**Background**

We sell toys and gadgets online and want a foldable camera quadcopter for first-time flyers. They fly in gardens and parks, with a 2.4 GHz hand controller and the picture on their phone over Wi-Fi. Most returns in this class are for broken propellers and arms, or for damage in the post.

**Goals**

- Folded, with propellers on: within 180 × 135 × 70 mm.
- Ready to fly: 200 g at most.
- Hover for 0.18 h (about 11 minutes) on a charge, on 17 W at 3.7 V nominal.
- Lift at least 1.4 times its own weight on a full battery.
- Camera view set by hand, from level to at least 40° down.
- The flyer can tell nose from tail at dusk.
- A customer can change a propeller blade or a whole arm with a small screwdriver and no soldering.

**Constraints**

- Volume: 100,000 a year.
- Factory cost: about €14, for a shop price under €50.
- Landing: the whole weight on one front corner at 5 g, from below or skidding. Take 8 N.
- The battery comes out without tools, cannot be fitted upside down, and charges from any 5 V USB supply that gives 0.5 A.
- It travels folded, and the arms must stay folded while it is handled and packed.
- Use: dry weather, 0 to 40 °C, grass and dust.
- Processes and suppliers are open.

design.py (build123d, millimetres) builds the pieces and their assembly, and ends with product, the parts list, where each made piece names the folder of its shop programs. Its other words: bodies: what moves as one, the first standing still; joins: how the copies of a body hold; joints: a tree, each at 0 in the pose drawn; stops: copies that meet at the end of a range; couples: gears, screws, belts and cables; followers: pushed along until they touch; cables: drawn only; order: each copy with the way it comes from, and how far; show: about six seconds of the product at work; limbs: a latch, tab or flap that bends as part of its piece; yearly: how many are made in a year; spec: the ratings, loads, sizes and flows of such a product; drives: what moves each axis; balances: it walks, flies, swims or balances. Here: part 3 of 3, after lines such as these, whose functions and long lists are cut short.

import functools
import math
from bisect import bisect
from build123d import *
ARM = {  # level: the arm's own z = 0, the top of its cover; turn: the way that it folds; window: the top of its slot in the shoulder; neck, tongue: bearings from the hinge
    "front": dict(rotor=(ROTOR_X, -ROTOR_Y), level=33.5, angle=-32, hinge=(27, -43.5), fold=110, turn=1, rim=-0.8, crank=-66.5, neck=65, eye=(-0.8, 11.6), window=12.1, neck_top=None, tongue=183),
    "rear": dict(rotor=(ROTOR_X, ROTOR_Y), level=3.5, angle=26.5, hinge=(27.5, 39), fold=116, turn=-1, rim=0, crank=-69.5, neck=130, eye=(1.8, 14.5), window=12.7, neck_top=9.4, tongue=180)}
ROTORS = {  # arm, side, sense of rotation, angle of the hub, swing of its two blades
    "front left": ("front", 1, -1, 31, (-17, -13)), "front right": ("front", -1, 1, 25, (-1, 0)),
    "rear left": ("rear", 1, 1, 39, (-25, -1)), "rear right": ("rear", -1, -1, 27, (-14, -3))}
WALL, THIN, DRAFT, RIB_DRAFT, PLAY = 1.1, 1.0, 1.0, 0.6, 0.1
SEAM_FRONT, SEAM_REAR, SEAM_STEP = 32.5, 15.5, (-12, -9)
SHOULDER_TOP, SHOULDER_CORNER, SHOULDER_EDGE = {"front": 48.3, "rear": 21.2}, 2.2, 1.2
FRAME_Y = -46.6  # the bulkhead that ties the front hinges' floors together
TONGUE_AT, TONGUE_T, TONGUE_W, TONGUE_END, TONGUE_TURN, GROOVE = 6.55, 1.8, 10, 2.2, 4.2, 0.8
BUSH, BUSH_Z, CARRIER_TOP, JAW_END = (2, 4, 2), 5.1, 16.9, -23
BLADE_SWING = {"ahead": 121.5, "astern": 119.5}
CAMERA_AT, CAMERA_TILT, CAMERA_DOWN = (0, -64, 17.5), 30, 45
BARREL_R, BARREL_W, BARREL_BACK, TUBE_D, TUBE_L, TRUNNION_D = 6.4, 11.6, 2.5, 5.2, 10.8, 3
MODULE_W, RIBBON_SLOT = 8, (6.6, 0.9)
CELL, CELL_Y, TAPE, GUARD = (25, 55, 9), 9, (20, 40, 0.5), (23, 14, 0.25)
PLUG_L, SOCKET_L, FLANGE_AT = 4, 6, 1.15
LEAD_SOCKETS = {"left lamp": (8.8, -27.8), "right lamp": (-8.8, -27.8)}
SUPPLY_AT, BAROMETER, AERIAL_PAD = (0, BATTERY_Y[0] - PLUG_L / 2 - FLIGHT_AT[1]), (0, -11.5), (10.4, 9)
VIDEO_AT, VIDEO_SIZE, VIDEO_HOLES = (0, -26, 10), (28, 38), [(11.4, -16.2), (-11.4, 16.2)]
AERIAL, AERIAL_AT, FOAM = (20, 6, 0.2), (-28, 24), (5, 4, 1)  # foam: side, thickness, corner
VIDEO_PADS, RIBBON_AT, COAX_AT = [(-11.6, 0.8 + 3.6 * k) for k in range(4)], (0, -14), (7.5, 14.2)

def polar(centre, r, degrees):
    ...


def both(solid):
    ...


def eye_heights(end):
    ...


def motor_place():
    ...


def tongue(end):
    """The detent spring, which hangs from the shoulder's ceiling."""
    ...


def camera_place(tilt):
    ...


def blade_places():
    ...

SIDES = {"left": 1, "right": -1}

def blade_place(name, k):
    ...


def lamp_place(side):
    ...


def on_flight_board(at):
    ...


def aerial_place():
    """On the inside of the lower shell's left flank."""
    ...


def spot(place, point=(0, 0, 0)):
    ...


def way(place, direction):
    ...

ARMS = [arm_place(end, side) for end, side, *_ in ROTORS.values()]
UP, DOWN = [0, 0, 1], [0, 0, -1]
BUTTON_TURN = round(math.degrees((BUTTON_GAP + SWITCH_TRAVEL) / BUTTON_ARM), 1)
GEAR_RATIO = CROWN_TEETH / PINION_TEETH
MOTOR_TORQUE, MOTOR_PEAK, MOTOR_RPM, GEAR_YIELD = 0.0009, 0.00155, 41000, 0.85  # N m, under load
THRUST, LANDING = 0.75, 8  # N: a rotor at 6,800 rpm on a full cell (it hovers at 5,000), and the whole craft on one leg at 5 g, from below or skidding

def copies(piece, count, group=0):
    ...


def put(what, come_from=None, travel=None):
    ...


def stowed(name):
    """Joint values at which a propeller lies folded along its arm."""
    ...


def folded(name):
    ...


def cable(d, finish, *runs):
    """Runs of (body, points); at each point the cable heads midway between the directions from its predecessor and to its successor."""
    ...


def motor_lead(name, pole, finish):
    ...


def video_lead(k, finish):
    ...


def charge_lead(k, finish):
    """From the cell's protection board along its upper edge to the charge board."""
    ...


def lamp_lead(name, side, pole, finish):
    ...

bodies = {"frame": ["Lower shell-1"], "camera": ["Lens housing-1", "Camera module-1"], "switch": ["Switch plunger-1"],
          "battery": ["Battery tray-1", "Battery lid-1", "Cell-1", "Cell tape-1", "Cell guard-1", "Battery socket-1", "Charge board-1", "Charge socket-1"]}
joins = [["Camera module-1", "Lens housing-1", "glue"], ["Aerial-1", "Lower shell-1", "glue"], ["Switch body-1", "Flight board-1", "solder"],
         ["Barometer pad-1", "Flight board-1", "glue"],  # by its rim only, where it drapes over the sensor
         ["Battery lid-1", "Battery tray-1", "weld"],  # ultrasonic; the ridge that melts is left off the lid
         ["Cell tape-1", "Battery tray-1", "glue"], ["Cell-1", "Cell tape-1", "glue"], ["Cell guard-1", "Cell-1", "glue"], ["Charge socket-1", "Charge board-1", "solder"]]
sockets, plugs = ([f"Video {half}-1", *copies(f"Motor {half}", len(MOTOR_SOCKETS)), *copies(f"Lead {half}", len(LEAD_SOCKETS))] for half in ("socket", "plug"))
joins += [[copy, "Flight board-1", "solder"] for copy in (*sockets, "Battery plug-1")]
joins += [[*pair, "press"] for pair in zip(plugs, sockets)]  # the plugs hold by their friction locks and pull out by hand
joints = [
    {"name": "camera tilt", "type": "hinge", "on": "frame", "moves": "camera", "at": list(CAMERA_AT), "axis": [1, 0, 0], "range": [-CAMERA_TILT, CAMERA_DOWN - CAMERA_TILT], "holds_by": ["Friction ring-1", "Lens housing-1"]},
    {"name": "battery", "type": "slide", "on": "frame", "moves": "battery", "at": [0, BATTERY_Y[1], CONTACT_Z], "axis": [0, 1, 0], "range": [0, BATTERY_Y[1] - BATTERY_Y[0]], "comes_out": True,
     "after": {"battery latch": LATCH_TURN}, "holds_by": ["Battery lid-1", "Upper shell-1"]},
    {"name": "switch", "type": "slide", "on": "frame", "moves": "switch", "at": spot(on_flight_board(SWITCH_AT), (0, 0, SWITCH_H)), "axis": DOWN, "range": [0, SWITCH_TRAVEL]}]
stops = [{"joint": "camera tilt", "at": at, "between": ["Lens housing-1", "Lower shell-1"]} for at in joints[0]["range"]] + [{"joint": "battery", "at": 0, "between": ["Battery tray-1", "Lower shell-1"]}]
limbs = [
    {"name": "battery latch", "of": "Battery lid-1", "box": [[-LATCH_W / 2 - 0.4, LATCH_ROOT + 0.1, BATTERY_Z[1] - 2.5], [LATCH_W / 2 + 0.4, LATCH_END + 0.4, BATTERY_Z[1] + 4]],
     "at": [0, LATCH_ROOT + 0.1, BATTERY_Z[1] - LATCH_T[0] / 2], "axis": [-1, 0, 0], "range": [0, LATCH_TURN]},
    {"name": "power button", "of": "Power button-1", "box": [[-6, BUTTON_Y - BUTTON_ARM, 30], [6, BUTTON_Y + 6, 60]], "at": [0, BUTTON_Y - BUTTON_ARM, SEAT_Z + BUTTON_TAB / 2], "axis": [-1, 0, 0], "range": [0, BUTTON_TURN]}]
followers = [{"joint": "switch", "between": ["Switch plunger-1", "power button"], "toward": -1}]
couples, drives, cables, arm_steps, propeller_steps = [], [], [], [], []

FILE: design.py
for k, (name, (end, side, sense, _, swing)) in enumerate(ROTORS.items()):
    n, a, place = k + 1, ARM[end], ARMS[k]
    shell, cover, inward = f"{name.capitalize()} arm-1", f"{end.capitalize()} arm cover-{k % 2 + 1}", way(place, (-1, 0, 0))
    blades = copies("Blade A" if sense > 0 else "Blade B", 2, k // 2)
    bushes, legs = copies("Bush", 2, k), [f"{piece}-{n}" for piece in ("Leg", "Leg screw", "Foot cap") if end == "front"]
    bodies[f"{name} arm"] = [shell, cover, f"Drive carrier-{n}", f"Motor can-{n}", f"Motor pad-{n}", *bushes, *copies("Arm screw", 4, k), *legs]
    bodies[f"{name} motor"] = [f"Motor shaft-{n}", f"Pinion-{n}"]
    bodies[f"{name} rotor"] = [f"Rotor shaft-{n}", f"Crown gear-{n}", f"Hub-{n}", f"Hub plate-{n}", f"Hub screw-{n}", *copies("Pivot screw", 2, k)]
    # Both gears sit on knurls, drawn plain; the bushes are also shut in between their seats and the rotor
    joins += [[b, f"Drive carrier-{n}", "press"] for b in (*bushes, f"Motor can-{n}")] + [[f"Pinion-{n}", f"Motor shaft-{n}", "press"], [f"Crown gear-{n}", f"Rotor shaft-{n}", "press"]]
    joins.append([f"Motor pad-{n}", cover, "glue"])  # it is self-adhesive

    # The propellers are stowed and the rear arm folds first, since the leg comes to stand where it lay; they are in the way, and lock nothing
    shut, behind = folded(name)[f"{name} fold"], name.replace("front", "rear")
    joints += [
        {"name": f"{name} fold", "type": "hinge", "on": "frame", "moves": f"{name} arm", "at": [side * a["hinge"][0], a["hinge"][1], sum(eye_heights(end)) / 2], "axis": UP, "range": sorted((0, shut)),
         "after": {**stowed(behind), **folded(behind), **stowed(name)} if end == "front" else stowed(name), "holds_by": [f"{name} detent", shell]},
        {"name": f"{name} rotor", "type": "hinge", "on": f"{name} arm", "moves": f"{name} rotor", "at": spot(place, (0, 0, (BUSH_Z + CARRIER_TOP) / 2)), "axis": UP},
        {"name": f"{name} motor", "type": "hinge", "on": f"{name} arm", "moves": f"{name} motor", "at": spot(place * motor_place()), "axis": way(place, (1, 0, 0))}]
    stops += [{"joint": f"{name} fold", "at": 0, "between": [shell, "Upper shell-1"]}, {"joint": f"{name} fold", "at": shut, "between": [shell, "Upper shell-1" if end == "front" else "Lower shell-1"]}]
    # The motor drives the rotor; the couple is listed from the rotor's side
    couples.append({"follows": f"{name} motor", "drive": f"{name} rotor", "ratio": -GEAR_RATIO, "between": [f"Pinion-{n}", f"Crown gear-{n}"]})
    drives.append({"joint": f"{name} rotor", "by": [f"Motor can-{n}", f"Motor shaft-{n}"], "rated": round(MOTOR_TORQUE * GEAR_RATIO * GEAR_YIELD, 4),
                   "peak": round(MOTOR_PEAK * GEAR_RATIO * GEAR_YIELD, 4), "speed": MOTOR_RPM / GEAR_RATIO * 6})
    for b, copy in enumerate(blades):
        joint, ends = f"{name} blade {b + 1}", {f"Hub plate-{n}": sense * BLADE_SWING["ahead"] - swing[b], f"Hub-{n}": -sense * BLADE_SWING["astern"] - swing[b]}
        bodies[joint] = [copy]
        joints.append({"name": joint, "type": "hinge", "on": f"{name} rotor", "moves": joint, "at": spot(blade_place(name, b)), "axis": UP, "range": sorted(ends.values()),
                       "holds_by": "load"})  # spin pulls it straight, and at rest it lies where it was left
        stops += [{"joint": joint, "at": at, "between": [copy, met]} for met, at in ends.items()]

    root, reach = SHOULDER_TOP[end] - WALL - 0.2, both(tongue(end))[side < 0].bounding_box()
    x, y = polar(a["hinge"], TONGUE_AT + TONGUE_T / 2, a["tongue"])
    u = polar((0, 0), 1, a["tongue"])
    limbs.append({"name": f"{name} detent", "of": "Upper shell-1", "box": [list(reach.min - Vector(0.1, 0.1, 0.1)), [reach.max.X + 0.1, reach.max.Y + 0.1, root]],
                  "at": [side * x, y, root], "axis": [u[1], -side * u[0], 0], "range": [0, TONGUE_TURN]})
    followers.append({"joint": f"{name} detent", "between": [f"{name} detent", shell], "toward": -1})
    # Seen on its shaft's end, a CW motor (red plus, blue minus) turns its rotor anticlockwise from above, a CCW motor (white plus, black minus) clockwise
    cables += [motor_lead(name, pole, f"{colour} rubber") for pole, colour in zip((1, -1), ("red", "blue") if sense > 0 else ("white", "black"))]

    arm_steps += [
        {"group": f"{name} motor", "steps": [put([f"Motor can-{n}", f"Motor shaft-{n}"]), put(f"Pinion-{n}", way(place, (1, 0, 0)), 8)]},
        {"group": f"{name} drive", "steps": [put(f"Drive carrier-{n}"), put(bushes[0], DOWN, 8), put(bushes[1], UP, 5), put(f"Rotor shaft-{n}", UP, 18), put(f"Crown gear-{n}", DOWN, 8), put(f"@{name} motor", inward, 22)]}]
    cover_steps = [put(cover), put(f"Motor pad-{n}", UP, 10)]
    if legs:
        joins.append([legs[2], legs[0], "press"])
        cover_steps += [put(legs[0], DOWN, 5), put(legs[1], UP, 12), put(legs[2], DOWN, 5)]
    arm_steps += [{"group": f"{name} cover", "steps": cover_steps},
                  {"group": f"{name} arm", "steps": [put(shell), put(f"@{name} drive", DOWN, 28), put(f"@{name} cover", DOWN, 12), put(copies("Arm screw", 4, k), DOWN, 15)]},
                  put(f"@{name} arm", UP, 60)]
    propeller_steps += [{"group": f"{name} propeller", "steps": [put(f"Hub-{n}"), put(blades, UP, 10), put(f"Hub plate-{n}", UP, 8), put(copies("Pivot screw", 2, k), UP, 8)]},
                        put(f"@{name} propeller", UP, 15), put(f"Hub screw-{n}", UP, 10)]

lamp_steps = []
for n, (name, side) in enumerate(SIDES.items(), 1):
    outward = way(lamp_place(side), (0, 0, 1))
    joins += [[f"Headlight lens-{n}", "Upper shell-1", "glue"], [f"Headlight board-{n}", f"Headlight lens-{n}", "glue"]]
    lamp_steps += [{"group": f"{name} lamp", "steps": [put(f"Headlight lens-{n}"), put(f"Headlight board-{n}", [-v for v in outward], 5)]}, put(f"@{name} lamp", outward, 30)]
    cables += [lamp_lead(name, side, pole, finish) for pole, finish in ((1, "red rubber"), (-1, "black rubber"))]

cables += [cable(2.1, finish, ("battery", [(x, CELL_Y, z), (x, y + SOCKET_L, z)])) for (x, y, z), finish in zip(blade_places(), ("red rubber", "black rubber"))]
cables += [charge_lead(k, f"{colour} rubber") for k, colour in enumerate(("red", "black", "white"))]
cables += [video_lead(k, f"{colour} rubber") for k, colour in enumerate(("red", "black", "yellow", "green"))]
cables += [
    # The camera's ribbon is 6 wide, and 12.5 only at its contacts; it is drawn by its thickness
    cable(0.3, "orange plastic", ("camera", [spot(camera_place(CAMERA_TILT), (0, y, RIBBON_SLOT[1] / 2 - BARREL_BACK)) for y in (MODULE_W / 2 - 0.5, BARREL_R + 1)]),
          ("frame", [(0, -61, 30), (0, -54, 29), (0, FRAME_Y - 2, SEAM_FRONT + 1), (0, FRAME_Y + 3, SEAM_FRONT + 1), *(spot(Pos(*VIDEO_AT), (0, RIBBON_AT[1] - 0.7, z)) for z in (16, 10, 7))])),
    cable(0.6, "white rubber", ("frame", [spot(on_flight_board(AERIAL_PAD), p) for p in ((0, 0, 0), (0, 0, 2), (-3, -2, 5), (-8, -27, 6))])),
    cable(0.8, "grey rubber", ("frame", [*(spot(Pos(*VIDEO_AT), (COAX_AT[0] + dx, COAX_AT[1] - dx / 4, z)) for dx, z in ((0, 4.2), (2.5, 5.2), (7, 7))), *(spot(aerial_place(), (x, 0, z)) for x, z in ((11, 2.2), (8, AERIAL[2])))]))]


def moulded(folder, material, finish):
    return {"folder": folder, "material": material, "finish": finish}


BRONZE, SLATE, GREY = "#7d7466 paint", "#565b66 plastic", "#8d8d8d plastic"
MOTOR = "coreless motor 8.5 x 20, knurled shaft 1, 3.7 V, 53500 rpm, in pairs of CW and CCW"
SWITCH = "tactile switch 6 x 6 x 9.5, surface mount, 1.6 N"
FRONT, REAR = list(ROTORS)[:2], list(ROTORS)[2:]
SPIN = 1080

product = {
    "name": "Folding camera quadcopter",
    "yearly": 100000,
    "pieces": {
        "Lower shell": moulded("lower_shell", "ABS", SLATE),
        "Upper shell": moulded("upper_shell", "ABS", BRONZE),
        "Perforated cover": moulded("perforated_cover", "ABS", "#948886 paint"),  # metallic, but it must not conduct, since the control aerial lies below
        "Tail cover": moulded("tail_cover", "ABS", BRONZE),
        "Power button": moulded("power_button", "ABS", BRONZE),
        "Headlight lens": moulded("headlight_lens", "PC", "clear"),
        "Lens housing": moulded("lens_housing", "ABS", "#3c3c3e plastic"),
        "Camera clamp": moulded("camera_clamp", "ABS", SLATE),
        "Battery deck": moulded("battery_deck", "ABS", "black plastic"),
        "Battery tray": moulded("battery_tray", "ABS", SLATE),
        "Battery lid": moulded("battery_lid", "ABS", SLATE),
        **{f"{name.capitalize()} arm": moulded(f"{name.replace(' ', '_')}_arm", "ABS", BRONZE) for name in ROTORS},
        "Front arm cover": moulded("front_arm_cover", "ABS", SLATE),
        "Rear arm cover": moulded("rear_arm_cover", "ABS", SLATE),
        "Leg": moulded("leg", "ABS", SLATE),
        "Foot cap": moulded("foot_cap", "TPE", SLATE),
        "Drive carrier": moulded("drive_carrier", "PA6", "black plastic"),
        "Pinion": moulded("pinion", "PA6", "white plastic"),
        "Crown gear": moulded("crown_gear", "acetal (POM)", "black plastic"),
        "Hub": moulded("hub", "PA6", GREY),
        "Hub plate": moulded("hub_plate", "PA6", GREY),
        "Blade A": moulded("blade_a", "PA6", GREY),
        "Blade B": moulded("blade_b", "PA6", GREY),
        "Rotor shaft": {"folder": "rotor_shaft", "material": "stainless steel 304", "finish": "steel"},
        "Flight board": {"folder": "flight_board", "material": "FR4", "finish": "blue"},
        "Video board": {"folder": "video_board", "material": "FR4", "finish": "black"},
        "Charge board": {"folder": "charge_board", "material": "FR4", "finish": "green"},
        "Headlight board": {"folder": "headlight_board", "material": "FR4", "finish": "white"},
        "Barometer pad": {"folder": "barometer_pad", "material": "foam", "finish": "black"},
        "Motor pad": {"bought": "self-adhesive silicone foam pad 5 x 5 x 1.5", "material": "foam", "finish": "black", "grams": 0.02},
        "Cell tape": {"bought": "double-sided foam tape pad 20 x 40 x 0.5", "material": "foam", "finish": "white", "grams": 0.1},
        "Cell guard": {"bought": "self-adhesive fish paper pad 23 x 14 x 0.25", "material": "card", "finish": "green", "grams": 0.09},
        "Motor can": {"bought": MOTOR, "material": "steel, nickel plated", "finish": "nickel", "grams": 5.0},
        "Motor shaft": {"bought": MOTOR, "material": "stainless steel", "finish": "steel", "grams": 0.18},
        "Bush": {"bought": "sintered bronze bush 2 x 4 x 2", "material": "sintered bronze", "finish": "bronze", "grams": 0.12},
        "Cell": {"bought": "lithium polymer pouch cell 902555, 3.7 V, 1100 mAh, 25 C, with protection board, 12 A fuse and thermistor", "material": "cell in aluminium foil", "finish": "aluminium", "grams": 23},
        "Battery socket": {"bought": "blade contact socket, 2 poles, 4 mm pitch, 12 A", "material": "PA6", "finish": "black plastic", "grams": 0.5},
        "Battery plug": {"bought": "blade contact plug for boards, right-angle, 2 poles, 4 mm pitch, 12 A", "material": "PA6", "finish": "black plastic", "grams": 0.7},

        "Charge socket": {"bought": "USB micro-B socket Molex 47346-0001, surface mount, 1.8 A", "material": "stainless steel", "finish": "tin", "grams": 0.2},
        "Camera module": {"bought": "camera module OV2640, 8 x 8, M7 cone lens, 24-way ribbon", "material": "PC", "finish": "black plastic", "grams": 0.7},
        "Aerial": {"bought": "adhesive foil antenna 2.4 GHz, 20 x 6, with U.FL lead", "material": "copper on polyimide", "finish": "black", "grams": 0.1},
        "Switch body": {"bought": SWITCH, "material": "pa6", "finish": "black plastic", "grams": 0.25},
        "Switch plunger": {"bought": SWITCH, "material": "pom", "finish": "grey plastic", "grams": 0.09},
        "Motor socket": {"bought": "JST EH board socket B2B-EH-A, 2 poles, 3 A", "material": "PA6", "finish": "white plastic", "grams": 0.16},
        "Motor plug": {"bought": "JST EH plug EHR-2, 2 poles, 3 A", "material": "PA6", "finish": "white plastic", "grams": 0.12},
        "Lead socket": {"bought": "JST PH board socket B2B-PH-K, 2 poles, 2 A", "material": "PA6", "finish": "white plastic", "grams": 0.12},
        "Lead plug": {"bought": "JST PH plug PHR-2, 2 poles, 2 A", "material": "PA6", "finish": "white plastic", "grams": 0.08},
        "Video socket": {"bought": "JST PH board socket B4B-PH-K, 4 poles, 2 A", "material": "PA6", "finish": "white plastic", "grams": 0.22},
        "Video plug": {"bought": "JST PH plug PHR-4, 4 poles, 2 A", "material": "PA6", "finish": "white plastic", "grams": 0.15},
        "Friction ring": {"bought": "ORING 3x1"},
        "Hub screw": {"bought": "ISO7045 M1.6x4"},  # with a locking patch on its thread
        **{name: {"bought": "TAPPING 1.7x6"} for name in ("Body screw", "Cover screw", "Pivot screw")},
        "Arm screw": {"bought": "TAPPING 1.4x6"},
        **{name: {"bought": "TAPPING 1.4x5"} for name in ("Leg screw", "Deck screw", "Clamp screw", "Flight board screw", "Video board screw")}},
    "bodies": bodies, "joins": joins, "joints": joints, "stops": stops, "couples": couples, "limbs": limbs, "followers": followers, "drives": drives,
    "balances": True,
    # Rails: VBAT, 3.7 V from the cell, 4.5 A in hover and 10.5 A at full throttle, through its fuse, two short 2.1 mm leads (18 AWG) and the blade contacts, whose plug is J1 of the flight board.
    #   Motors, 1.4 A in hover and 2.5 A at full throttle: MOSFETs Q1 to Q4 (CSD16327Q3, 21 A) with diodes D1 to D4, 3 A sockets J2 to J5, two 1.0 mm leads (26 AWG) each through arm and eye.
    #     A blocked motor would draw 8 A: each has a 10 milliohm shunt on an input of the processor, which holds it to 3 A by pulse width and stops all four if that lasts 0.2 s.
    #   Headlights, 33 mA each: resettable fuse F1, Q5, sockets J6 and J7, two 0.6 mm leads each.
    #   +2V8, 40 mA from the regulator U5, which holds it down to 2.9 V of VBAT: processor, gyro and accelerometer, barometer and radio, all on the flight board.
    #   +3V3, 0.35 A for the video board: buck-boost converter U6 (0.8 A down to 2.4 V of VBAT), socket J8, four 0.8 mm leads, two of them the serial line; it makes 2.8 and 1.2 V, and feeds the camera through the ribbon.
    #   Charging, 5 V and 0.2 A from the battery's USB socket: the charge board's TP4056 behind a series resistor that shares its heat, with a lamp, and three 0.6 mm leads to the cell's protection board and thermistor.
    #     The thermistor is on the TP4056's TEMP input, whose two resistors are chosen to stop the charge before the cell passes 45 degrees C.
    #   The power button wakes and stops the processor, whose gates then fall off. There are no brakes, encoders or fans.
    "cables": cables,
    "order": [
        put("Lower shell-1"),
        {"group": "camera", "steps": [put("Lens housing-1"), put("Camera module-1", way(camera_place(CAMERA_TILT), (0, 0, -1)), 22), put("Friction ring-1", [1, 0, 0], 5), put("Friction ring-2", [-1, 0, 0], 5)]},
        put("@camera", UP, 40), put(copies("Camera clamp", 2), UP, 35), put(copies("Clamp screw", 2), UP, 35),
        {"put": ["Aerial-1"], "path": [[-5, 0, 0], [0, 0, 30]]}, put("Video board-1", UP, 40), put(copies("Video board screw", 2), UP, 40),
        put("Battery deck-1", UP, 30), put(copies("Deck screw", 4), UP, 30),
        {"group": "flight board", "steps": [put("Flight board-1"), put(["Switch body-1", "Switch plunger-1"], UP, 5), put(sockets, UP, 12), put("Battery plug-1", DOWN, 5), put("Barometer pad-1", UP, 12)]},
        put("@flight board", UP, 25), put(copies("Flight board screw", 4), UP, 25),
        *arm_steps, put(plugs[:-len(LEAD_SOCKETS)], UP, 35),
        {"group": "top", "steps": [put("Upper shell-1"), *lamp_steps, put("Perforated cover-1", UP, 15), put(copies("Cover screw", 2), DOWN, 50),
                                   put("Power button-1", UP, 30), put("Tail cover-1", UP, 15), put(copies("Cover screw", 2, 1), DOWN, 50)]},
        put(plugs[-len(LEAD_SOCKETS):], UP, 35), put("@top", UP, 60), put(copies("Body screw", 6), DOWN, 50),
        *propeller_steps,
        {"group": "charger", "steps": [put("Charge board-1"), put("Charge socket-1", UP, 5)]},
        {"group": "battery", "steps": [put("Battery tray-1"), put("Cell tape-1", UP, 15), put("Cell-1", UP, 15), put("Cell guard-1", UP, 5), put("Battery socket-1", UP, 10),
                                       put("@charger", UP, 12), put("Battery lid-1", UP, 12)]},
        put("@battery", [0, 1, 0], 80)],
    "show": [
        {"move": {"power button": BUTTON_TURN}, "seconds": 0.2}, {"move": {"power button": 0, "camera tilt": -CAMERA_TILT}, "light": True, "seconds": 0.5},
        {"move": {**{f"{name} rotor": r[2] * 180 for name, r in ROTORS.items()}, **{f"{name} blade {b + 1}": -r[4][b] for name, r in ROTORS.items() for b in (0, 1)}}, "seconds": 0.6},
        {"move": {"camera tilt": CAMERA_DOWN - CAMERA_TILT, **{f"{name} rotor": r[2] * SPIN for name, r in ROTORS.items()}}, "seconds": 1.8, "steady": True},
        {"move": {joint: value + r[2] * (SPIN + 360) * joint.endswith("rotor") for name, r in ROTORS.items() for joint, value in stowed(name).items()}, "seconds": 1.1},
        {"move": {**folded(REAR[0]), **folded(REAR[1])}, "seconds": 1.1},
        {"move": {**folded(FRONT[0]), **folded(FRONT[1])}, "seconds": 1.1}],
    "spec": {"grams": 150,
             "volts": 3.7, "watts": 17, "run_hours": 0.18,
             "loads": [{"on": on, "newtons": load, "way": toward} for on, load, toward in (  # the right side is the left's mirror
                 ("Hub-1", THRUST, UP), ("Hub-3", THRUST, UP), ("Foot cap-1", LANDING, UP), ("Foot cap-1", LANDING, way(ARMS[0], (-1, 0, 0))))]},
}
